Hand-over note, after visits to a district heating operator and two town water companies.

They need a flanged gate valve with a resilient wedge, DN100 PN16, worked by a handwheel. It isolates a section of main, stands fully open or fully shut for months, and then has to work. We expect 4,000 a year.

**It must fit**
- Pipe flanges to EN 1092-1, PN16 DN100: 8 holes of 18 mm on 180 mm, straddling the centre lines.
- Face to face 190 mm (EN 558 series 14), since it replaces valves in existing gaps.
- Low ducts: at most 320 mm above the pipe's axis, open or shut. The wheel stays within the 220 mm flange diameter.
- One fitter lifts it: 20 kg at most.

**It must do**
- Drinking water, or heating water up to 115 °C, at 16 bar, flowing either way. It must not rust into the water or taint it.
- Shell test at 24 bar. No leak past the seat at 17.6 bar from either side.
- Pass the EN 1074-2 bending test, 2,200 N·m on the pipe, because the ground settles.
- Let a 90 mm cleaning plug through when open.
- Clockwise shuts. At most 20 turns for full travel, and at most 55 N·m at the wheel, even against full pressure on one side. It stays where it is left.
- Stem seals can be changed with the line drained and the body still in the pipe.

**Cost**
The buyers compare us with volume makers. Aim for a factory cost of €90 or less.

**Who makes it**
We are a mid-sized valve maker with turning, milling, broaching, welding, a paint and powder line and pressure test benches. We buy from iron, steel and bronze foundries, investment casters, forges, press shops, plastics and rubber moulders, spring makers and fastener stockists.

The designer's answer:

## What the line does to the valve

Full pressure on the shut wedge pushes it downstream with 1.6 MPa × π/4 × 100² = 12.6 kN. The guides carry this push while the wedge moves, and the seats carry it when shut. To seat or unseat the rubber against it I allow 13 kN of stem thrust, an estimate still to be tested. The pipe can also bend the body with 2,200 N·m. Those three loads size most of the metal.

## Low ducts and few turns

| Choice | Taken | Rejected, and why |
|---|---|---|
| Stem | turns, does not rise: 274 mm above the axis | rising: the 102 mm stroke brings it to 376 mm, over the 320 allowed |
| Thread | 20 × 6 stub trapezoidal | standard Tr 20 × 4: 102 / 4 = 25.5 turns, over 20 |
| Guides | hard shoes in the body's channels | sliding rubber: it would tear at the shoes' 29 MPa |
| Thrust washers | phosphor bronze | PTFE: it creeps at 38 MPa |
| Body | coated ductile iron | cast stainless: too dear for the €90 aim. Grey iron: too weak in bending at these walls, and thicker ones eat into the 20 kg |

The stem's collar runs between two washers in the bonnet's neck. The thread is left-hand, so turning clockwise lowers the nut and the wedge. The stroke of 102 mm takes 17 turns.

The thread's mean diameter is 17.5 mm, so its lead angle is atan(6 / (π × 17.5)) = 6.2°. With greased friction of 0.12, thread and collar together act as a lever of 3.7 mm: 13 kN × 3.7 mm = 48 N·m. The same friction holds the wedge at any height.

## A seat with no groove in the floor

The wedge has two faces that slope 8° each and a round lower edge. The faces press on lands in the body, the edge on the plain floor of the bore, so there is no pocket for grit. The rubber stands 0.8 mm past the bare iron, and 0.25 mm of epoxy makes the squeeze about 1 mm. It is 4.5 mm thick on the sealing faces and the lower edge, and 1.5 mm elsewhere.

When open, the nut meets a spot face in the bonnet's roof. Allowing for the coat and the nut's 0.6 mm of play in its slot, the wedge's lower edge is then about half a millimetre above the coated bore, which is 99.5 mm wide.

## Keeping the rubber out of the guides

Each end of the iron core has a milled guide, capped by a PPS shoe that reaches 6.7 mm into a cast channel. The flat in contact is about 5.5 × 39 mm, so the pressure is 12.6 kN / (2 × 216 mm²) = 29 MPa. Polyamide would lose its strength in water at 115 °C. PPS with 40% glass bears that, and also the press that vulcanises the rubber.

The channels stay as cast and coated, which serves the cost aim. Each shoe has 0.45 mm of play a side. Even when the wedge tips, that shifts the ends of its stem hole by only about 1.25 mm, less than the 2 mm round the stem, so the shoes take the load before the stem does.

## Walls, joint and pipe bending

At the 24 bar test the 5 mm barrel sees 2.4 × 50 / 5 = 24 MPa. The flat sides of the chest, down to 6.5 mm, and of the 5 mm dome see more, which is still to be worked out. Pipe bending sizes the chest's ends: at the bore's height the chest is 13 mm thick behind the guide channels. With 10 mm I estimate 290 MPa in the chest and 335 MPa locally in a channel's corner, past the yield of 320. The further 3 mm make the wall at least a quarter thicker, at that corner too, and the stress falls at least in step: 335 / 1.25 = 268 MPa.

The gasket encloses about 80 cm². Pressure and stem thrust together pull 12.8 + 13 = 25.8 kN on six M10 screws. That is 4.3 kN each, or 74 MPa on 58 mm². They have 15 mm of thread in the body's lugs.

## Sealing a stem that only turns

A rubber cuff in the bonnet's throat meets the water first; pressure spreads its lips. Above it, a screwed bush holds two O-rings on the stem and a third against the neck, squeezed by 18 to 20%. The bush also closes the thrust chamber. With the wheel and cap off, it unscrews and brings all three rings with it. The lower washer bears on a ring of 339 mm²: 13 kN gives 38 MPa.

## Materials and processes at 4,000 a year

| Piece | Material | Process, and what it asks |
|---|---|---|
| Body | ductile iron, epoxy | sand cast round one core; flanges turned, joint milled: 1° draft, fillets |
| Bonnet | ductile iron, epoxy | sand cast; neck cut in one chucking so seals and thread line up |
| Handwheel | cast iron, epoxy | sand cast, drilled, broached: through square |
| Wedge core | ductile iron | sand cast, guides milled: 2° draft |
| Guide shoe, 2 | PPS-GF40 | injection moulded: thin even walls, draft |
| Wedge rubber | EPDM | moulded onto core and shoes; a drawn pin forms the stem hole |
| Wedge nut | brass CW617N | hot forged, bored, threaded: 3° draft |
| Stem | stainless 420 | turned from tempered bar: thread run-out, lead-ins for seals |
| Seal bush | brass CW617N | turned, hexagon milled |
| Thrust washer, 2 | phosphor bronze | stamped, tumbled |
| Gasket, cuff, cap, 6 plugs | EPDM | pressed in moulds: flash kept off sealing bands |
| Nameplate | PET | die cut |

Bought: six M10 × 22 socket screws in stainless steel, the M8 wheel bolt and its wide washer, and three EPDM O-rings.

## Order of assembly

1. Fold the cuff into its groove in the bonnet and lay in the lower washer.
2. Lower the greased stem, then the upper washer. Slide the bush with its O-rings over the square and screw it home with thread locker. The collar keeps 0.4 mm of end play.
3. Slide the nut sideways into the finished wedge and wind the wedge onto the stem.
4. Lay the gasket in the body. Lower the bonnet group with the wedge partly raised and its shoes in the channels, then tighten the six screws with sealant.
5. Fit cap, wheel, washer and bolt. Run a full stroke and test shell and seat.
6. Press in the plugs and stick on the nameplate.

## Check against the brief

| Target | Verdict |
|---|---|
| PN16 flanges, 190 mm face to face | met |
| Height 320 mm | met: 274 mm, open or shut |
| Wheel within 220 mm | met: 196 mm |
| Mass 20 kg | met: 17.0 kg, calculated |
| 90 mm plug passes | met: 99.5 mm after coating |
| Clockwise shuts, 20 turns | met: 17 turns |
| Stays where left | met: thread and collar hold down to a friction of about 0.045 |
| 55 N·m | to be tested: 48 N·m at a friction of 0.12, but 57 N·m at 0.15, a miss, and the seals' drag adds to both. A finer lead (at least 5.1 mm, for 20 turns) and a smaller collar are to be worked out |
| Shell 24 bar, seat 17.6 bar | to be tested, after a sum for the flat walls |
| 2,200 N·m bending | to be tested: an estimated 268 MPa at the worst corner, against a yield of 320 |
| 115 °C, drinking water | to be tested, above all the epoxy when hot and the rubber's approval. The wetted nut must change to a brass that resists dezincification, as CW617N does not |
| No rust into the water | to be tested: the shoes slide on the channels' epoxy at 29 MPa |
| Seals changed in the line | met: the bush unscrews; the bonnet also lifts off with the wedge |
| €90 | not costed, suppliers' prices still to be asked; served by iron castings, cast channels and a single body core |

Weak spots, still open:
- **Grease.** The torque target depends on it, hence the advice to run the valve through its stroke once a year. Its torque after months at rest is to be tested.
- **Nut on rubber.** Pulling a stuck wedge with the full 13 kN puts an estimated 20 to 25 MPa on the bonded skin under the core's hooks. Hooks and nut must grow to spread it.
- **Open stop.** There the nut runs partly onto the stem's thread relief. About 14 mm of thread still bears, some 45 MPa at 13 kN, so the wheel must not be forced. As a fitter may do so all the same, the stem needs a shorter relief or the nut more length.
- **Thin rubber.** The sealing band thins to about 3.4 mm for short lengths at the crown and at the guides' roots. If the seat leaks there, the core must be cut back.

design.py (build123d, millimetres) builds the pieces and their assembly, and ends with product, the parts list, where each made piece names the folder of its shop programs. Its other words: bodies: what moves as one, the first standing still; joins: how the copies of a body hold; joints: a tree, each at 0 in the pose drawn; holds_by: the pair that keeps a setting, or hand, or load; stops: copies that meet at the end of a range; couples: gears, screws, belts and cables; order: each copy with the way it comes from, and how far; show: about six seconds of the product at work; stands: false if it is held, hung or bolted down; mounted: what a wall, door or bench holds; in_place: wound, tied or threaded where it sits; yearly: how many are made in a year; spec: the ratings, loads, sizes and flows of such a product; lead: screwed in along its way.

FILE: design.py
"""Flanged resilient wedge gate valve, DN100 PN16, with a non-rising stem. It stands shut."""
import math
from functools import cache

from build123d import *


# Body. Heights are from the pipe's axis, which lies along X.
bore_d, barrel_d, face_to_face = 100, 110, 190  # EN 558 series 14
flange_d, flange_t, raised_d, raised_t = 220, 16, 158, 3  # mates with EN 1092-1 PN16 DN100; as thick as EN 1092-2 asks of ductile iron
pipe_bolts, pipe_bolt_circle, pipe_bolt_d = 8, 180, 18
flange_edge, flange_root, raised_root = 2.5, 8, 1.5
face_rings, ring_depth = (116, 128, 140), 0.7  # grooves that grip the pipe's gasket
joint_z, deck_t, deck_bow, lug_d, lug_h, seam = 127, 9, 1500, 17, 17, 0.5
chest_l, chest_bow, chest_blend = 77, 1000, 4  # its ends are 13 thick, against the pipe's bending
chest_rows = [  # height, half width, half length, corner radius; under its shoulder it narrows to a rib round the guide channel
    (-49, 12, 18, 4.5), (-43, 12.5, 35, 4.5), (-36, 13.5, 47, 4.5), (-28, 14.5, 61, 4.5), (-20, 15.5, 72, 4.5), (-12, 17, 76, 4.5),
    (-4, 19.5, chest_l, 5), (4, 23.5, chest_l, 5.5), (12, 26, chest_l, 6.5), (22, 27.5, chest_l, 8), (34, 29, chest_l, 9.5), (47, 30, chest_l, 11),
    (60, 30, chest_l, 12.5), (72, 30, chest_l, 15), (84, 30, 76.5, 19), (95, 30, 74, 24), (105, 30, 71, 26.5)]  # rounder at the top to clear the taps
pad_w, pad_h, pad_t, pad_z = 26, 46, 1.5, 59
plate_w, plate_h, plate_t, plate_r = 19, 37, 0.2, 2.5
seat_half, seat_angle, seat_bow, seat_edge, floor_angle = 13, 8, 500, 1, 55  # the wedge's seat
pocket_half, pocket_l, pocket_r = 23.5, 56.3, 12  # its pocket
channel_half, channel_l, channel_r = 7, 64, 2  # its guide channels
coat = 0.25  # epoxy on all that the water wets; the sizes are those of the bare iron

# Joint between body and bonnet
corner_x, corner_y, middle_x, ear_d = 28, 63, 38, 25
screw_d, screw_l, screw_hole, screw_grip, counterbore_d = 10, 22, 11, 5, 17.5  # ISO 4762 M10, 1.5 d in the iron
groove_corners, groove_bend = ((30.5, 46.5), (14.5, 70)), 10  # a quarter of the gasket's centre line
groove_w, groove_depth, loop_d = 5, 2, 17  # its recess
gasket_t, bead_h, gasket_room = 2.25, 2.7, 1
plug_d, plug_h, plug_wall, plug_proud = 17.6, 5.5, 2.5, 1.5
barb_d, barb_z = 18.4, 2  # the plug's barb

# Bonnet. Heights are from its joint face.
draft, lid_t, boss_d, boss_h = 1, 6, 23.5, 19
dome_w, dome_l, dome_h, dome_r = 58, 126, 61, 27
neck_d, neck_h, cap_seat_d, cap_seat_h = 45.5, 90, 40, 7
dome_wall, stop_z, stop_d, throat_d = 5, 56, 32, 23
cuff_d, cuff_z, cuff_room = 28.5, 64.5, 5  # the closed groove in the throat, and its roof
cuff_h, cuff_lip, cuff_spread = 4, 1.1, 0.35
shoulder_z, chamber_d, neck_thread_l, mouth_d, mouth_depth = 68, 31.4, 16, 33.6, 3.5
cap_d, cap_top_d, cap_h, cap_cone, cap_wall, cap_grip = 45.5, 42, 13.5, 3, 1.7, 0.3
cap_groove_d, cap_groove_w = 38.5, 2  # takes the cap's bead
lead_in, lead_in_l = 0.5, 1  # for the bush's O-ring

# Seal bush and thrust bearing
bush_thread, bush_pitch, bush_reach = 33, 1.5, 13  # M33 x 1.5
bush_head_d, bush_head_h, bush_flange, bush_flats = 37.5, 4.5, 1, 34
inner_ring, inner_groove_d, inner_groove_w, inner_grooves = (17.5, 2.5), 22, 3.2, (5, 12)  # O-rings on the stem
outer_ring, outer_groove_d, outer_groove_w = (30, 2), 30.4, 3  # O-ring under the head
thrust_d, thrust_bore, thrust_t, end_play = 31, 22.6, 1.5, 0.4

# Stem. Heights are from its foot.
stem_d, stem_play = 18, 0.08
square, square_play, pilot_d, tap_depth, tap_drill, drill_depth = 14, 0.3, 14.5, 16, 6.8, 19
square_d, shank_lead = 17, 1.5  # over the square's corners, and the cone below it that leads the O-rings onto the shank
thread_d, lead, thread_depth, thread_root, thread_angle, crest_play = 20, 6, 2.5, 2.4, 30, 0.25  # stub trapezoidal, left hand
land_d, land_lead = 22, 2.5  # the cuff's land; the thread passes the cuff without touching it
collar_d, relief_d, relief_z, relief_w, relief_chamfer, centre_depth = 31, 14.8, 119, 9, 1.5, 4

# Wedge, with heights from the pipe's axis, and its nut
squeeze, seal_skin, skin, wedge_draft = 0.8, 4.5, 1.5, 2
disc_r, disc_z, panel_r, web_half, tube_d, stem_hole = 55, 1, 40, 4.5, 38, 24
guide_play, tip_play = 0.7, 1  # the shoes meet their channels before the wedge meets the stem
shoe_y, shoe_top, shoe_wall, shoe_edge, shoe_root = 53, 24, 1.8, 1.2, 0.5
shoe_fit, end_fit = 0.1, 0.4  # on the flanks and the ends of the core's guides
wing_half, guide_stock = 7.5, 2
head_half, head_l, head_z, head_top = 19.5, 43, 31.5, 77  # its hooks lift the wedge against the full pressure
nut_w, nut_l, nut_base, nut_boss_d, nut_h, nut_draft, nut_chamfer = 37, 54, 9, 30, 26, 3, 2
nut_z, nut_play, nut_throat = 55, 0.6, 32  # the nut's slot

# Handwheel. Heights are from the underside of its hub.
wheel_z, wheel_d, rim_w, rim_h, rim_z, rim_edge, rim_crown = 235.5, 196, 20, 19.5, 18, 2, 8.5
hub_d, hub_h, washer_seat_d, washer_z = 46, 21, 26, 19  # the hub rises just past the mould's parting
spokes, spoke_rows = 3, [  # radius, width, underside, top
    (17, 27, 6, 20.7), (24, 21, 7.5, 21.3), (32, 19.5, 9, 22.5), (44, 19.5, 11.5, 25), (56, 19.5, 14, 27.5), (66, 19.5, 16, 30),
    (75, 19.5, 17.8, 32.5), (86, 19.5, 18.8, 35)]
spoke_blend = 4  # into the rim, above the mould's parting
arrow_from, arrow_to, arrow_proud = -38, -58, 1  # the way to shut
bolt_d, bolt_l, washer_d, washer_t = 8, 16, 24, 2  # ISO 4017 M8 on an ISO 7093 washer

axis_z, flange_x = flange_d / 2, face_to_face / 2 - raised_t
screw_places = [(s * x, y) for s in (1, -1) for x, y in ((corner_x, -corner_y), (middle_x, 0), (corner_x, corner_y))]
deck_l = corner_y + ear_d / 2
bush_z = neck_h - bush_reach
collar_z = joint_z + shoulder_z + thrust_t - nut_z
collar_t = bush_z - shoulder_z - 2 * thrust_t - end_play
square_z = wheel_z - nut_z
stem_l = square_z + washer_z - 0.5
thread_turns = math.ceil((relief_z + relief_w / 2) / lead)
thread_start = relief_z + relief_w / 2 - thread_turns * lead
core_floor = bore_d / 2 + squeeze - seal_skin
shoe_half, shoe_tip = channel_half - guide_play, channel_l - tip_play
tenon_half, tenon_tip, tenon_top = (size - shoe_wall for size in (shoe_half, shoe_tip, shoe_top))
shoe_places = [Rot(0, 0, turn) * Pos(0, shoe_y, 0) for turn in (0, 180)]
stroke = joint_z + stop_z - nut_z - nut_h
open_turn = 360 * stroke / lead
wheel_parting = rim_z + rim_edge
up = (Align.CENTER, Align.CENTER, Align.MIN)
down = (Align.CENTER, Align.CENTER, Align.MAX)


def tan(degrees):
    return math.tan(math.radians(degrees))


def level(part, z):
    """The edges that lie at height z."""
    return part.edges().filter_by(lambda e: abs(e.bounding_box().min.Z - z) + abs(e.bounding_box().max.Z - z) < 0.01)


def turned(*points):
    """The solid that an outline of (radius, height) makes about Z."""
    with BuildPart() as part:
        with BuildSketch(Plane.XZ):
            Polygon(*points, align=None)
        revolve(axis=Axis.Z)
    return part.part


def oval(z, half_w, half_l, corner, bow=chest_bow):
    """A level section with bowed sides and round corners."""
    end = half_w - bow + math.sqrt(bow**2 - half_l**2)
    with BuildSketch(Plane.XY.offset(z)) as section:
        with BuildLine():
            for s in (1, -1):
                ThreePointArc((s * end, -s * half_l), (s * half_w, 0), (s * end, s * half_l))
                Line((s * end, s * half_l), (-s * end, s * half_l))
        make_face()
        fillet(section.vertices(), corner)
    return section.sketch


def deck_outline():
    """The plan of the joint between body and bonnet, with an ear at each middle screw."""
    with BuildSketch() as plan:
        add(oval(0, corner_x + ear_d / 2 + 1.2, deck_l, ear_d / 2, deck_bow))
        with Locations((middle_x, 0), (-middle_x, 0)):
            Circle(ear_d / 2 + 0.3)
        fillet(plan.vertices().filter_by(lambda v: 5 < abs(v.Y) < ear_d), 6)
    return plan.sketch


def gasket_line(grow):
    """What the gasket's centre line encloses, grown by so much."""
    with BuildSketch() as plan:
        half = [*groove_corners, *[(-x, y) for x, y in groove_corners[::-1]]]
        Polygon(*half, *[(-x, -y) for x, y in half], align=None)
        fillet(plan.vertices(), groove_bend)
        offset(amount=grow)
    return plan.sketch


def groove_outline(inset=0):
    """The gasket's recess: a ring with a loop at each screw."""
    with BuildSketch() as plan:
        add(gasket_line(groove_w / 2 - inset))
        with Locations(screw_places):
            Circle(loop_d / 2 - inset)
        add(gasket_line(inset - groove_w / 2), mode=Mode.SUBTRACT)
    return plan.sketch


def floor_z(r, y):
    """The height at y of the slope that leaves a floor of radius r."""
    return (y * math.cos(math.radians(floor_angle)) - r) / math.sin(math.radians(floor_angle))


def floor_outline(r, half_l, top, arched=False):
    """Seen along the pipe: the bore's floor, running out at a tangent to upright sides."""
    y = r * math.cos(math.radians(floor_angle))
    z, knee = floor_z(r, y), floor_z(r, half_l)
    with BuildSketch(Plane.YZ) as outline:
        with BuildLine():
            ThreePointArc((-y, z), (0, -r), (y, z))
            Polyline((y, z), (half_l, knee), (half_l, top))
            if arched:
                ThreePointArc((half_l, top), (0, top + half_l), (-half_l, top))
            else:
                Line((half_l, top), (-half_l, top))
            Polyline((-half_l, top), (-half_l, knee), (-y, z))
        make_face()
    return outline.sketch


@cache
def waterway(past):
    """Bore, wedge pocket and guide channels; they run on by past beyond the faces."""
    top, low, seat_top = joint_z + past, -bore_d / 2 - 3, (pocket_half - seat_half) / tan(seat_angle)
    with BuildPart() as room:
        rows = (low, seat_half + low * tan(seat_angle), 1), (0, seat_half, 1), (seat_top, pocket_half, pocket_r), (top, pocket_half, pocket_r)
        loft([oval(z, half_w, pocket_l, corner, seat_bow) for z, half_w, corner in rows], ruled=True)
        bore = Cylinder(bore_d / 2, face_to_face + 2 * past, rotation=(0, 90, 0))
        fillet(room.edges(Select.NEW), seat_edge)
        with BuildSketch(Plane.XY.offset(low)) as channels:
            with Locations((0, (shoe_y + channel_l) / 2)):
                Trapezoid(2 * channel_half, channel_l - shoe_y, 90 - draft)
            fillet(channels.vertices().group_by(Axis.Y)[-1], channel_r)
            mirror(about=Plane.XZ)
        extrude(amount=top - low, dir=(0, 0, 1))
        extrude(floor_outline(bore_d / 2 - 0.1, channel_l + 1, top), pocket_half + 1, both=True, mode=Mode.INTERSECT)
        add(bore)
    return room.part


def drafted(x, z, half_w, half_h, half_l):
    """A block about (x, 0, z) that has these half sizes at its ends, and draft along Y."""
    with BuildPart() as block:
        with BuildSketch(Plane.XZ):
            with Locations((x, z)):
                Rectangle(2 * (half_w + half_l * tan(draft)), 2 * (half_h + half_l * tan(draft)))
        extrude(amount=half_l + 1, both=True, taper=draft)
    return block.part


def deck(plan, thickness, edge):
    """A slab under the joint face."""
    with BuildPart() as slab:
        extrude(plan.moved(Pos(0, 0, joint_z)), 2 * thickness, dir=(0, 0, -1))
        add(drafted(0, joint_z, deck_l, thickness, deck_l), mode=Mode.INTERSECT)
        fillet(slab.edges().filter_by(lambda e: e.bounding_box().max.Z < joint_z - 1 and abs(e.center().Y) > 0.1), edge)
    return slab.part


@cache
def body_blank():
    """The body's outside, solid."""
    with BuildSketch() as lugs:  # a rib joins the lugs under the screws, so that the pattern draws
        with Locations((corner_x, 0)):
            add(oval(0, lug_d / 2 + 1.3, corner_y + lug_d / 2, lug_d / 2 - 0.5, deck_bow))
        with Locations((middle_x, 0)):
            Circle(lug_d / 2)
        fillet(lugs.vertices().filter_by(lambda v: 5 < abs(v.Y) < lug_d), 4)
        mirror(about=Plane.YZ)
    with BuildPart() as top:
        add([deck(deck_outline(), deck_t, 2), deck(lugs.sketch, lug_h, 3)])
        extrude(oval(*chest_rows[-1]), joint_z - chest_rows[-1][0], dir=(0, 0, 1))
        fillet(top.edges(Select.NEW).filter_by(lambda e: e.center().Z < joint_z - 1), 2.2)
    with BuildPart() as pad:
        with BuildSketch(Plane.XZ.offset(chest_l - 2)):
            with Locations((0, pad_z)):
                RectangleRounded(pad_w + 2, pad_h + 2, 4)
        extrude(amount=pad_t + 2, taper=20)
        fillet(pad.faces().sort_by(Axis.Y)[0].edges(), 1)
    with BuildPart() as flange:
        with BuildSketch() as section:
            Polygon((0, 0), (flange_x + raised_t, 0), (flange_x + raised_t, raised_d / 2), (flange_x, raised_d / 2),
                    (flange_x, flange_d / 2), (0, flange_d / 2), align=None)
            fillet(section.vertices().group_by(Axis.X)[1].sort_by(Axis.Y)[-1], flange_edge)
            fillet(section.vertices().group_by(Axis.Y)[1].sort_by(Axis.X)[0], raised_root)
        revolve(axis=Axis.X)
        add(drafted(flange_x, 0, flange_t - flange_d / 4 * tan(draft), flange_d, flange_d / 2), mode=Mode.INTERSECT)
        fillet(flange.edges().filter_by(lambda e: e.bounding_box().max.X < flange_x - 10 and e.geom_type != GeomType.LINE), flange_edge)
    with BuildPart() as body:
        Cylinder(barrel_d / 2, 2 * flange_x, rotation=(0, 90, 0))
        add([flange.part, flange.part.mirror(Plane.YZ)])
        fillet(body.edges(Select.NEW), flange_root)
        loft([oval(*row) for row in chest_rows])
        fillet(body.edges(Select.NEW), chest_blend)
        add(pad.part)
        fillet(body.edges(Select.NEW), 1)
        add(top.part)
    return body.part


def make_body():
    with BuildPart() as body:
        add(body_blank())
        chamfer(level(body, joint_z), seam)
        add(waterway(1), mode=Mode.SUBTRACT)
        with BuildSketch(Plane.XY.offset(joint_z)):
            add(groove_outline())
        extrude(amount=-groove_depth, mode=Mode.SUBTRACT)
        with Locations([(x, y, joint_z) for x, y in screw_places]):
            Hole(screw_d / 2, lug_h + 4)
        with BuildSketch(Plane.YZ.offset(face_to_face / 2)):
            with PolarLocations(pipe_bolt_circle / 2, pipe_bolts, 180 / pipe_bolts):
                Circle(pipe_bolt_d / 2)
        holes = extrude(amount=-flange_t - 2 * raised_t, mode=Mode.SUBTRACT)
        with BuildSketch():
            with Locations([(face_to_face / 2, d / 2) for d in face_rings]):
                RegularPolygon(ring_depth, 4)
        rings = revolve(axis=Axis.X, mode=Mode.SUBTRACT)
        mirror([holes, rings], Plane.YZ, mode=Mode.SUBTRACT)
    return body.part


def dome(wall=0, start=0):
    """The bonnet's dome or, with a wall, the room in it."""
    with BuildPart() as shape:
        with BuildSketch(Plane.XY.offset(start)):
            SlotCenterToCenter(dome_l - dome_w, dome_w - 2 * wall - 2 * start * tan(draft), rotation=90)
        extrude(amount=dome_h - start - 1.2 * wall, taper=draft)
        fillet(shape.faces().sort_by(Axis.Z)[-1].edges(), dome_r - wall)
    return shape.part


@cache
def bonnet_blank(stock=0):
    """The bonnet's outside, solid, with stock under its joint face and on its neck."""
    neck_foot = dome_h - dome_r
    with BuildPart() as bosses:
        with BuildSketch(Plane.XY.offset(lid_t - 1)):
            for x, y in screw_places:
                spine = Vector(0, y / corner_y * (dome_l - dome_w) / 2)
                SlotCenterPoint(Vector(x, y) * 0.8 + spine * 0.2, (x, y), boss_d)
        extrude(amount=boss_h - lid_t + 1, taper=draft)
        fillet(level(bosses, boss_h), 2)
    with BuildPart() as bonnet:
        add(dome())
        with BuildSketch(Plane.XY.offset(neck_foot)):
            Circle(neck_d / 2)
        extrude(amount=neck_h + stock - neck_foot, taper=1.5 * draft)
        fillet(bonnet.edges(Select.NEW), 3)
        add(bosses.part)
        fillet(bonnet.edges(Select.NEW), 2.5)
        with Locations((0, 0, lid_t)):
            Box(dome_l, 2 * dome_l, lid_t + stock, align=down)
        fillet(bonnet.edges(Select.NEW), 3)
        with BuildSketch(Plane.XY.offset(-stock)):
            add(deck_outline())
        extrude(amount=neck_h + 3 * stock + 1, taper=draft, mode=Mode.INTERSECT)
        fillet(bonnet.edges(Select.NEW).filter_by(lambda e: e.bounding_box().min.Z > 1), 1.2)
    return bonnet.part


def make_bonnet():
    throat, cuff, chamber, thread, mouth = throat_d / 2, cuff_d / 2, chamber_d / 2, bush_thread / 2, mouth_d / 2
    with BuildPart() as bonnet:
        add(bonnet_blank())
        chamfer(level(bonnet, 0), seam)
        add(dome(dome_wall, -1), mode=Mode.SUBTRACT)
        add(turned((0, 0), (stop_d / 2, 0), (stop_d / 2, stop_z), (throat, stop_z), (throat, cuff_z - cuff_room), (cuff, cuff_z - cuff_room),
                   (cuff, cuff_z), (throat, cuff_z), (throat, shoulder_z), (chamber, shoulder_z),
                   (chamber, neck_h - neck_thread_l), (thread, neck_h - neck_thread_l), (thread, neck_h - mouth_depth),
                   (mouth, neck_h - mouth_depth), (mouth, neck_h - lead_in_l), (mouth + lead_in, neck_h), (0, neck_h)), mode=Mode.SUBTRACT)
        with BuildSketch(Plane.XY.offset(neck_h)):
            Circle(neck_d)
            Circle(cap_seat_d / 2, mode=Mode.SUBTRACT)
        extrude(amount=-cap_seat_h, mode=Mode.SUBTRACT)
        with BuildSketch(Plane.XY.offset(neck_h - cap_seat_h)):
            Circle(neck_d)
            Circle(cap_groove_d / 2, mode=Mode.SUBTRACT)
        extrude(amount=cap_groove_w, mode=Mode.SUBTRACT)
        with Locations([(x, y, boss_h + 3) for x, y in screw_places]):
            CounterBoreHole(screw_hole / 2, counterbore_d / 2, boss_h + 3 - screw_grip, boss_h + 4)
    return bonnet.part


def make_gasket():
    """A ring with a rounded sealing bead, and lower loops that locate it at the screws."""
    bead_w = groove_w - 2 * gasket_room - 0.4
    with BuildPart() as gasket:
        with BuildSketch():
            add(gasket_line(bead_w / 2))
            add(gasket_line(-bead_w / 2), mode=Mode.SUBTRACT)
        extrude(amount=bead_h)
        fillet(level(gasket, bead_h), 1)
        with BuildSketch():
            add(groove_outline(gasket_room))
            with Locations(screw_places):
                Circle(screw_hole / 2, mode=Mode.SUBTRACT)
        extrude(amount=gasket_t)
    return gasket.part


def make_plug():
    r = plug_d / 2
    with BuildPart() as plug:
        add(turned((0, 0), (r - 0.4, 0), (barb_d / 2, barb_z), (r, barb_z + 0.3), (r, plug_h), (0, plug_h)))
        fillet(level(plug, plug_h), 0.8)
        Cylinder(r - plug_wall, plug_h - plug_wall, align=up, mode=Mode.SUBTRACT)
    return plug.part


def make_cap():
    bead, seat, lip, top = cap_groove_d / 2 - cap_grip, cap_seat_d / 2 - cap_grip, stem_d / 2 - cap_grip, cap_h + cap_cone
    with BuildPart() as cap:
        add(turned((bead, 0.6), (seat, 0), (cap_d / 2, 0), (cap_top_d / 2, cap_h), (lip, top), (lip, top - cap_wall),
                   (cap_top_d / 2 - cap_wall, cap_h - cap_wall), (seat, cap_seat_h + 1), (seat, cap_groove_w), (bead, cap_groove_w - 0.5)))
        fillet(level(cap, cap_h), 1.2)
    return cap.part


def make_cuff():
    """A U-ring; its lips point down, at the water."""
    inner, outer = land_d / 2 - cuff_spread, cuff_d / 2 + cuff_spread
    middle, taper = (inner + outer) / 2, cuff_spread + 0.1
    return turned((inner, 0), (inner + cuff_lip, 0), (middle - 0.4, cuff_h / 2), (middle + 0.4, cuff_h / 2), (outer - cuff_lip, 0),
                  (outer, 0), (outer, 1), (outer - taper - coat, cuff_h), (inner + taper, cuff_h), (inner, 1))


def make_bush():
    neck, top = bush_reach - outer_groove_w, bush_reach + bush_head_h
    with BuildPart() as bush:
        add(turned((stem_d / 2 + 0.3, 0), (bush_thread / 2 - 1, 0), (bush_thread / 2, 1), (bush_thread / 2, neck), (outer_groove_d / 2, neck),
                   (outer_groove_d / 2, bush_reach), (bush_head_d / 2, bush_reach), (bush_head_d / 2, top), (stem_d / 2, top), (stem_d / 2, 1)))
        with Locations([(0, 0, z) for z in inner_grooves]):
            Cylinder(inner_groove_d / 2, inner_groove_w, mode=Mode.SUBTRACT)
        with BuildSketch(Plane.XY.offset(bush_reach + bush_flange)):
            Circle(bush_head_d)
            RegularPolygon(bush_flats / 2, 6, major_radius=False, mode=Mode.SUBTRACT)
        extrude(amount=bush_head_h, mode=Mode.SUBTRACT)
    return bush.part


def make_washer(outside, bore, thickness):
    with BuildPart() as washer:
        Cylinder(outside / 2, thickness, align=up)
        Hole(bore / 2)
    return washer.part


def make_thrust_washer():
    return make_washer(thrust_d, thrust_bore, thrust_t)


def thread_groove(root, mouth, start, turns):
    """Turns of the left-hand trapezoidal groove, from radius root out or in to radius mouth."""
    half = thread_root / 2 + abs(mouth - root) * tan(thread_angle / 2)
    with BuildPart() as turn:
        with BuildLine() as path:
            Helix(lead, lead, root, lefthand=True)
        with BuildSketch(Plane.XZ):
            Polygon((root, -thread_root / 2), (mouth, -half), (mouth, half), (root, thread_root / 2), align=None)
        sweep(path=path.line, is_frenet=True)
    return [turn.part.moved(Pos(0, 0, start + k * lead)) for k in range(turns)]


def make_stem():
    r, shank, land, collar_top = thread_d / 2, (stem_d - stem_play) / 2, relief_z + relief_w, collar_z + collar_t
    with BuildPart() as stem:
        add(turned((0, centre_depth), (centre_depth * tan(30), 0), (r - 3, 0), (r, 3), (r, relief_z - relief_chamfer), (relief_d / 2, relief_z),
                   (relief_d / 2, land), (r, land), (land_d / 2, land + land_lead), (land_d / 2, collar_z), (collar_d / 2, collar_z),
                   (collar_d / 2, collar_top), (shank, collar_top), (shank, square_z - shank_lead), (square_d / 2, square_z),
                   (square_d / 2, stem_l - 2), (square_d / 2 - 0.7, stem_l), (0, stem_l)))
        with BuildSketch(Plane.XY.offset(square_z)):
            Circle(stem_d)
            Rectangle(square - square_play, square - square_play, mode=Mode.SUBTRACT)
        extrude(amount=washer_z, mode=Mode.SUBTRACT)
        with Locations((0, 0, stem_l)):
            CounterBoreHole(tap_drill / 2, bolt_d / 2, tap_depth, drill_depth)
        for turn in thread_groove(r - thread_depth, r + 0.5, thread_start, thread_turns):
            add(turn, mode=Mode.SUBTRACT)
    return stem.part


def nut_blank(stock=0):
    """The forging, parted at half the height of its base."""
    with BuildPart() as nut:
        with BuildSketch(Plane.XY.offset(nut_base / 2)):
            RectangleRounded(nut_w, nut_l, 4)
        extrude(amount=nut_base / 2, both=True, taper=nut_draft)
        fillet(level(nut, 0) + level(nut, nut_base), 1)
        with BuildSketch(Plane.XY.offset(nut_base)):
            Circle(nut_boss_d / 2)
        extrude(amount=nut_h - nut_base + stock, taper=nut_draft)
        fillet(level(nut, nut_base).filter_by(lambda e: e.is_closed), 2)
    return nut.part


def make_nut():
    root = thread_d / 2 + crest_play
    crest = root - thread_depth
    with BuildPart() as nut:
        add(nut_blank())
        add(turned((0, 0), (root + 0.3, 0), (crest, nut_chamfer), (crest, nut_h - nut_chamfer), (root + 0.3, nut_h), (0, nut_h)), mode=Mode.SUBTRACT)
        for turn in thread_groove(root, crest - 0.5, thread_start - lead / 2, math.ceil(nut_h / lead) + 2):
            add(turn, mode=Mode.SUBTRACT)
    return nut.part


def lens(half):
    """What lies between two bowed, sloping faces that stand half from the wedge's middle."""
    with BuildPart() as between:
        Box(4 * pocket_half, 2 * channel_l, 2 * head_top + 2)
        for turn in (0, 180):
            with Locations(Rot(0, 0, turn) * Pos(half, 0, 0) * Rot(0, seat_angle, 0) * Pos(-seat_bow, 0, 0)):
                Cylinder(seat_bow, 4 * head_top, rotation=(0, 0, 180), mode=Mode.INTERSECT)
    return between.part


@cache
def wedge(face=0, rest=0, taper=0):
    """The wedge without its guides and stem hole, less a skin on the sealing faces and on the rest."""
    half, floor = seat_half + squeeze - face, bore_d / 2 + squeeze - face
    with BuildPart() as panel:
        with BuildSketch(Plane.YZ.offset(pocket_half)):
            Circle(panel_r + rest + 3)
        extrude(amount=web_half - rest - pocket_half, taper=10)
        fillet(panel.faces().sort_by(Axis.X)[0].edges(), 2 + rest)
    with BuildPart() as head:  # arched to clear the dome; its faces stand back from the seat
        with BuildSketch(Plane.XZ) as arch:
            with Locations((0, head_z + rest)):
                Rectangle(2 * (head_half - rest), head_top - head_z - 2 * rest, align=(Align.CENTER, Align.MIN))
            fillet(arch.vertices().group_by(Axis.Y)[-1], head_half - rest - 1)
        extrude(amount=head_l, both=True)
        with BuildSketch(Plane.YZ):
            RectangleRounded(2 * (head_l - rest), 2 * (head_top - rest) + 2, 8 - rest)
        extrude(amount=pocket_half, both=True, taper=taper, mode=Mode.INTERSECT)
        add(lens(seat_half + squeeze - seal_skin + skin - rest), mode=Mode.INTERSECT)
    with BuildPart() as wings:  # they carry the guides
        with BuildSketch(Plane.YZ):
            with Locations([(s * (shoe_y + shoe_wall - rest - 5), shoe_top + skin - rest) for s in (1, -1)]):
                RectangleRounded(10, shoe_top, 1, align=(Align.CENTER, Align.MAX))
        extrude(amount=wing_half - rest, both=True, taper=taper)
    with BuildPart() as gate:
        add(lens(half))
        add([panel.part, panel.part.mirror(Plane.YZ)], mode=Mode.SUBTRACT)
        Cylinder(tube_d / 2 - rest, 2 * head_top, rotation=(0, 0, 90))
        extrude(floor_outline(floor, disc_r - rest, disc_z, arched=True), pocket_half, both=True, taper=taper, mode=Mode.INTERSECT)
        if not face:
            fillet(gate.edges(Select.NEW), 1)
        add([head.part, wings.part])
        for side in (1, -1):  # the slot for the nut
            with BuildSketch(Plane.YZ.offset(side * pocket_half)):
                with Locations((0, nut_z - rest)):
                    RectangleRounded(nut_l + 2 * (nut_play + rest), nut_base + nut_play + 2 * rest, 1 + rest, align=(Align.CENTER, Align.MIN))
                    Rectangle(nut_throat + 2 * rest, nut_h, align=(Align.CENTER, Align.MIN))
                if taper:
                    offset(amount=pocket_half * tan(taper), kind=Kind.INTERSECTION)
            extrude(amount=-side * pocket_half, taper=taper, mode=Mode.SUBTRACT)
    return gate.part


@cache
def core_blank():
    """The core as cast, solid, with stock on its two guides; these reach down to its floor."""
    with BuildPart() as core:
        extrude(floor_outline(core_floor, tenon_tip + guide_stock, tenon_top + guide_stock), tenon_half + guide_stock, both=True, taper=wedge_draft)
        Box(2 * pocket_half, 2 * shoe_y, 2 * head_top, mode=Mode.SUBTRACT)
        add(wedge(seal_skin, skin, wedge_draft))
    return core.part


@cache
def make_wedge_core():
    with BuildPart() as core:
        Box(2 * pocket_half, 2 * shoe_y, 2 * head_top)
        Box(2 * tenon_half, 2 * tenon_tip, 2 * tenon_top)
        add(core_blank(), mode=Mode.INTERSECT)
        Cylinder(stem_hole / 2 + skin, 2 * head_top, mode=Mode.SUBTRACT)
    return core.part


def shoe_block(half, tip, top, floor, taper, edge):
    """A shoe's outside or its hollow, along Y from its mouth."""
    with BuildPart() as block:
        with BuildSketch(Plane.XZ):
            Rectangle(2 * half, 2 * top)
        extrude(amount=shoe_y - tip, taper=taper)
        extrude(Pos(0, -shoe_y, 0) * floor_outline(floor, tip + 1, top + 1), pocket_half, both=True, mode=Mode.INTERSECT)
        fillet(block.edges().filter_by(lambda e: e.center().Y > 0.1), edge)
    return block.part


def shoe_outside():
    return shoe_block(shoe_half, shoe_tip, shoe_top, core_floor + end_fit + shoe_wall, draft, shoe_edge)


def make_shoe():
    """A cap that bears straight on the flanks of a guide of the core; the rubber laps over its mouth."""
    with BuildPart() as shoe:
        add(shoe_outside())
        add(shoe_block(tenon_half + shoe_fit, *(size + end_fit for size in (tenon_tip, tenon_top, core_floor)), draft / 2, shoe_root), mode=Mode.SUBTRACT)
    return shoe.part


def wedge_outside():
    """The rubber's outer faces."""
    with BuildPart() as gate:
        add(wedge())
        Cylinder(stem_hole / 2, 2 * head_top, mode=Mode.SUBTRACT)
    return gate.part


def shod_core():
    """The core in its shoes, which hold it in the rubber's mould."""
    with BuildPart() as core:
        add([make_wedge_core(), *[place * shoe_outside() for place in shoe_places]])
    return core.part


def make_wedge_rubber():
    with BuildPart() as rubber:
        add(wedge_outside())
        add(shod_core(), mode=Mode.SUBTRACT)
    return rubber.part


def spoke_section(r, width, low, high):
    """A spoke at radius r, widest at the parting."""
    below, above = wheel_parting - low, high - wheel_parting
    with BuildSketch(Plane.YZ.offset(r)) as section:
        half = [(width / 2 - below * tan(5), low), (width / 2, wheel_parting), (width / 2 - above * tan(5), high)]
        Polygon(*half, *[(-y, z) for y, z in half[::-1]], align=None)
        fillet(section.vertices().group_by(Axis.Y)[0], 3 * below / (below + 3))
        fillet(section.vertices().group_by(Axis.Y)[-1], 3 * above / (above + 3))
    return section.sketch


@cache
def wheel_blank(stock=0):
    """The casting, with stock under its hub."""
    outer, inner, top, lean = wheel_d / 2, wheel_d / 2 - rim_w, rim_z + rim_h, (rim_h - rim_edge) * tan(4)
    middle, crown = (outer + inner) / 2, top - 3
    with BuildPart() as spoke:
        loft([spoke_section(*row) for row in spoke_rows])
    with BuildPart() as arrow:
        with BuildSketch(Plane.XY.offset(crown)):
            with BuildLine(mode=Mode.PRIVATE) as line:
                CenterArc((0, 0), middle, arrow_from, arrow_to - arrow_from)
            SlotArc(line.wire(), 4)
            with PolarLocations(middle, 1, arrow_to):
                RegularPolygon(7, 3, rotation=-90)
        extrude(amount=top + arrow_proud - crown, taper=10, dir=(0, 0, 1))
    with BuildPart() as wheel:
        with BuildSketch(Plane.XZ) as section:
            Polygon((inner, rim_z), (outer, rim_z), (outer, wheel_parting), (outer - lean, top), (inner + lean, top), (inner, wheel_parting), align=None)
            fillet(section.vertices().group_by(Axis.Y)[0], rim_edge - 0.01)
            fillet(section.vertices().group_by(Axis.Y)[-1], rim_crown)
            Polygon((0, -stock), (hub_d / 2 - (wheel_parting + stock) * tan(3), -stock), (hub_d / 2, wheel_parting),
                    (hub_d / 2 - 1, hub_h), (0, hub_h), align=None)
        revolve(axis=Axis.Z)
        with PolarLocations(0, spokes, 90):
            add(spoke.part)
        underside = split(bisect_by=Plane.XY.offset(wheel_parting), keep=Keep.BOTTOM, mode=Mode.PRIVATE)
        split(bisect_by=Plane.XY.offset(wheel_parting))
        fillet(wheel.edges().filter_by(GeomType.BSPLINE).filter_by(lambda e: e.center().length > inner), spoke_blend)
        add([underside, arrow.part])
    return wheel.part


def make_wheel():
    with BuildPart() as wheel:
        add(wheel_blank())
        with Locations((0, 0, hub_h)):
            CounterBoreHole(pilot_d / 2, washer_seat_d / 2, hub_h - washer_z)
        Box(square, square, hub_h, align=up, mode=Mode.SUBTRACT)
    return wheel.part


def make_nameplate():
    with BuildPart() as plate:
        with BuildSketch():
            RectangleRounded(plate_w, plate_h, plate_r)
        extrude(amount=plate_t)
    return plate.part


def make_screw():
    with BuildPart() as screw:
        Cylinder(8, screw_d, align=up)
        chamfer(level(screw, screw_d), 0.9)
        Cylinder(screw_d / 2, screw_l, align=down)
        with BuildSketch(Plane.XY.offset(screw_d)):
            RegularPolygon(4, 6, major_radius=False)
        extrude(amount=-5.5, mode=Mode.SUBTRACT)
    return screw.part


def make_bolt():
    with BuildPart() as bolt:
        with BuildSketch():
            RegularPolygon(6.5, 6, major_radius=False)
        extrude(amount=5.3)
        add(turned((0, 0), (8, 0), (8, 4.4), (6.4, 5.3), (0, 5.3)), mode=Mode.INTERSECT)
        Cylinder(bolt_d / 2, bolt_l, align=down)
    return bolt.part


def make_o_ring(bore, cord):
    with BuildPart() as ring:
        Torus((bore + cord) / 2, cord / 2)
    return ring.part


if __name__ == "__main__":
    joint, wheel = axis_z + joint_z, axis_z + wheel_z
    screw, plug, thrust_washer, stem_ring, shoe = make_screw(), make_plug(), make_thrust_washer(), make_o_ring(*inner_ring), make_shoe()
    assembly = Compound(children=[
        Location((0, 0, axis_z)) * make_body(),  # Body-1
        Location((0, -chest_l - pad_t, axis_z + pad_z), (90, 0, 0)) * make_nameplate(),  # Nameplate-1
        Location((0, 0, joint - groove_depth)) * make_gasket(),  # Bonnet gasket-1
        Location((0, 0, joint)) * make_bonnet(),  # Bonnet-1
        *[Location((x, y, joint + screw_grip)) * screw for x, y in screw_places],  # Bonnet screw
        *[Location((x, y, joint + boss_h + plug_proud - plug_h)) * plug for x, y in screw_places],  # Screw plug
        Location((0, 0, joint + cuff_z - (cuff_room + cuff_h) / 2)) * make_cuff(),  # Stem cuff-1
        *[Location((0, 0, joint + shoulder_z + z)) * thrust_washer for z in (0, thrust_t + collar_t)],  # Thrust washer
        Location((0, 0, joint + bush_z)) * make_bush(),  # Seal bush-1
        *[Location((0, 0, joint + bush_z + z)) * stem_ring for z in inner_grooves],  # Stem O-ring
        Location((0, 0, joint + neck_h - outer_groove_w / 2)) * make_o_ring(*outer_ring),  # Bush O-ring-1
        Location((0, 0, joint + neck_h - cap_seat_h)) * make_cap(),  # Dust cap-1
        Location((0, 0, axis_z + nut_z)) * make_stem(),  # Stem-1
        Location((0, 0, axis_z + nut_z)) * make_nut(),  # Wedge nut-1
        Location((0, 0, axis_z)) * make_wedge_core(),  # Wedge core-1
        *[Location((0, 0, axis_z)) * place * shoe for place in shoe_places],  # Guide shoe
        Location((0, 0, axis_z)) * make_wedge_rubber(),  # Wedge rubber-1
        Location((0, 0, wheel)) * make_wheel(),  # Handwheel-1
        Location((0, 0, wheel + washer_z)) * make_washer(washer_d, bolt_d + 0.4, washer_t),  # Wheel washer-1
        Location((0, 0, wheel + washer_z + washer_t)) * make_bolt(),  # Wheel bolt-1
    ])

blue, above = "#06429b epoxy", [0, 0, 1]
screws, plugs = ([f"{name}-{k + 1}" for k in range(len(screw_places))] for name in ("Bonnet screw", "Screw plug"))
shoes = ["Guide shoe-1", "Guide shoe-2"]
product = {
    "name": "Flanged resilient wedge gate valve DN100 PN16",
    "yearly": 4000,
    "pieces": {
        "Body": {"folder": "body", "material": "ductile iron", "finish": blue},  # EN-GJS-500-7
        "Bonnet": {"folder": "bonnet", "material": "ductile iron", "finish": blue, "threads": [
            {"male": False, "d": bush_thread, "pitch": bush_pitch, "from": [0, 0, neck_h - mouth_depth], "to": [0, 0, neck_h - neck_thread_l]}]},
        "Handwheel": {"folder": "handwheel", "material": "cast iron", "finish": blue},
        "Wedge core": {"folder": "wedge_core", "material": "ductile iron", "finish": "cast iron"},  # also shot-blasted and primed
        "Wedge rubber": {"folder": "wedge_rubber", "material": "rubber EPDM", "finish": "black rubber"},
        "Guide shoe": {"folder": "guide_shoe", "material": "PPS-GF40", "finish": "#6b5b45 plastic"},  # bears water at 115 C and the vulcanising press
        "Wedge nut": {"folder": "wedge_nut", "material": "brass CW617N", "finish": "brass"},
        "Stem": {"folder": "stem", "material": "stainless steel 420", "finish": "stainless steel"},  # the bar is bought tempered to 800 MPa
        "Seal bush": {"folder": "seal_bush", "material": "brass CW617N", "finish": "brass", "threads": [
            {"male": True, "d": bush_thread, "pitch": bush_pitch, "from": [0, 0, 0], "to": [0, 0, bush_reach - outer_groove_w]}]},
        "Thrust washer": {"folder": "thrust_washer", "material": "phosphor bronze", "finish": "bronze"},
        "Stem cuff": {"folder": "stem_cuff", "material": "rubber EPDM", "finish": "black rubber"},
        "Bonnet gasket": {"folder": "bonnet_gasket", "material": "rubber EPDM", "finish": "black rubber"},
        "Dust cap": {"folder": "dust_cap", "material": "rubber EPDM", "finish": "#37373d rubber"},
        "Screw plug": {"folder": "screw_plug", "material": "rubber EPDM", "finish": "#37373d rubber"},
        "Nameplate": {"folder": "nameplate", "material": "PET", "finish": "#9aa0a8 plastic"},
        "Bonnet screw": {"bought": f"ISO4762 M{screw_d}x{screw_l}", "material": "stainless steel 304", "finish": "stainless steel"},
        "Wheel bolt": {"bought": f"ISO4017 M{bolt_d}x{bolt_l}", "finish": "zinc steel"},
        "Wheel washer": {"bought": "wide washer ISO 7093 M8, 8.4 x 24 x 2", "material": "mild steel S235", "finish": "zinc steel", "grams": 6},
        "Stem O-ring": {"bought": "ORING {}x{}".format(*inner_ring), "material": "rubber EPDM"},
        "Bush O-ring": {"bought": "ORING {}x{}".format(*outer_ring), "material": "rubber EPDM"},
    },
    "bodies": {
        "housing": ["Body-1"],  # the thrust washers lie loose in it, and may turn with the collar
        "spindle": ["Stem-1", "Handwheel-1", "Wheel washer-1", "Wheel bolt-1"],
        "gate": ["Wedge core-1", "Wedge rubber-1", *shoes, "Wedge nut-1"],  # the nut floats in its slot
    },
    "joins": [*[["Wedge rubber-1", insert, "overmould"] for insert in ("Wedge core-1", *shoes)], ["Nameplate-1", "Body-1", "glue"],
              ["Dust cap-1", "Bonnet-1", "press"],  # its bead also snaps into the neck's groove
              *[[plug, "Bonnet-1", "press"] for plug in plugs],
              ["Seal bush-1", "Bonnet-1", "glue"], ["Wheel bolt-1", "Stem-1", "glue"]],  # screwed in with a thread locker that a spanner can undo
    "joints": [
        {"name": "wheel", "type": "hinge", "on": "housing", "moves": "spindle", "at": [0, 0, axis_z + nut_z + collar_z], "axis": above,
         "range": [0, open_turn], "holds_by": ["Wedge nut-1", "Stem-1"]},  # the thread locks itself
        {"name": "lift", "type": "slide", "on": "housing", "moves": "gate", "at": [0, 0, axis_z], "axis": above, "range": [0, stroke]},
    ],
    "couples": [{"follows": "lift", "drive": "wheel", "ratio": lead / 360, "left": True, "between": ["Wedge nut-1", "Stem-1"]}],
    "stops": [{"joint": "lift", "at": 0, "between": ["Wedge rubber-1", "Body-1"]},  # no hard stop: the torque rises as the rubber is squeezed
              {"joint": "lift", "at": stroke, "between": ["Wedge nut-1", "Bonnet-1"]}],
    "order": [
        {"group": "bush", "steps": [
            {"put": ["Seal bush-1"]},
            {"put": ["Stem O-ring-1"], "from": [0, 0, -1], "travel": 15},
            {"put": ["Stem O-ring-2"], "from": above, "travel": 15},
            {"put": ["Bush O-ring-1"], "from": [0, 0, -1], "travel": 20}]},
        {"group": "wedge", "steps": [
            {"put": ["Wedge core-1"]},
            {"put": ["Guide shoe-1"], "from": [0, 1, 0], "travel": 15},
            {"put": ["Guide shoe-2"], "from": [0, -1, 0], "travel": 15},
            {"put": ["Wedge rubber-1"], "in_place": "poured"},  # injected and vulcanised round the core
            {"put": ["Wedge nut-1"], "from": [1, 0, 0], "travel": 50}]},
        {"group": "top", "steps": [
            {"put": ["Bonnet-1"]},
            {"put": ["Stem cuff-1"], "from": above, "travel": 40},  # folded, and let spring into its groove
            {"put": ["Thrust washer-1"], "from": above, "travel": 30},
            {"put": ["Stem-1"], "from": above, "travel": 170},  # thread, collar and seals are greased with silicone grease
            {"put": ["Thrust washer-2"], "from": above, "travel": 60},
            {"put": ["@bush"], "from": above, "travel": 60},  # slid over the square, then screwed home
            {"put": ["@wedge"], "from": [0, 0, -1], "travel": 30, "lead": -lead, "at": [0, 0, 0]}]},
        {"put": ["Body-1"]},
        {"put": ["Bonnet gasket-1"], "from": above, "travel": 20},
        {"put": ["@top"], "from": above, "travel": 190},  # with the wedge wound up a few turns, so that the bonnet seats
        {"put": screws, "from": above, "travel": 45},  # with a thread sealant; their tips fill the holes
        {"put": ["Dust cap-1"], "from": above, "travel": 50},
        {"put": ["Handwheel-1"], "from": above, "travel": 30},
        {"put": ["Wheel washer-1"], "from": above, "travel": 30},
        {"put": ["Wheel bolt-1"], "from": above, "travel": 40},
        {"put": plugs, "from": above, "travel": 15},
        {"put": ["Nameplate-1"], "from": [0, -1, 0], "travel": 60},
    ],
    "show": [{"move": {"wheel": open_turn}, "seconds": 3.5}, {"move": {"wheel": 0}, "seconds": 3.5}],
    "mounted": ["Body-1"],
    "stands": False,
    "spec": {
        "size": [wheel_d, flange_d, axis_z + wheel_z + rim_z + rim_h + arrow_proud],
        "grams": 17000,
        "mates": [["Body-1", "PN16 flange 100", [s * face_to_face / 2, 0, axis_z], [s, 0, 0]] for s in (1, -1)],
        "work": [{"drive": "wheel", "by": "arm", "out": "lift", "travel": stroke, "newtons": 13000}],
        "loads": [{"in": "Body-1", "bar": 16}, {"in": "Bonnet-1", "bar": 16}, {"joint": "wheel", "newton_metres": 55}],
        "flows": [{"of": "water", "bar": 16, "in": [5 - face_to_face / 2, 0, axis_z], "out": [face_to_face / 2 - 5, 0, axis_z],
                   "open": {"wheel": open_turn}, "shut": {"wheel": 0}, "bore": bore_d}],
    },
}
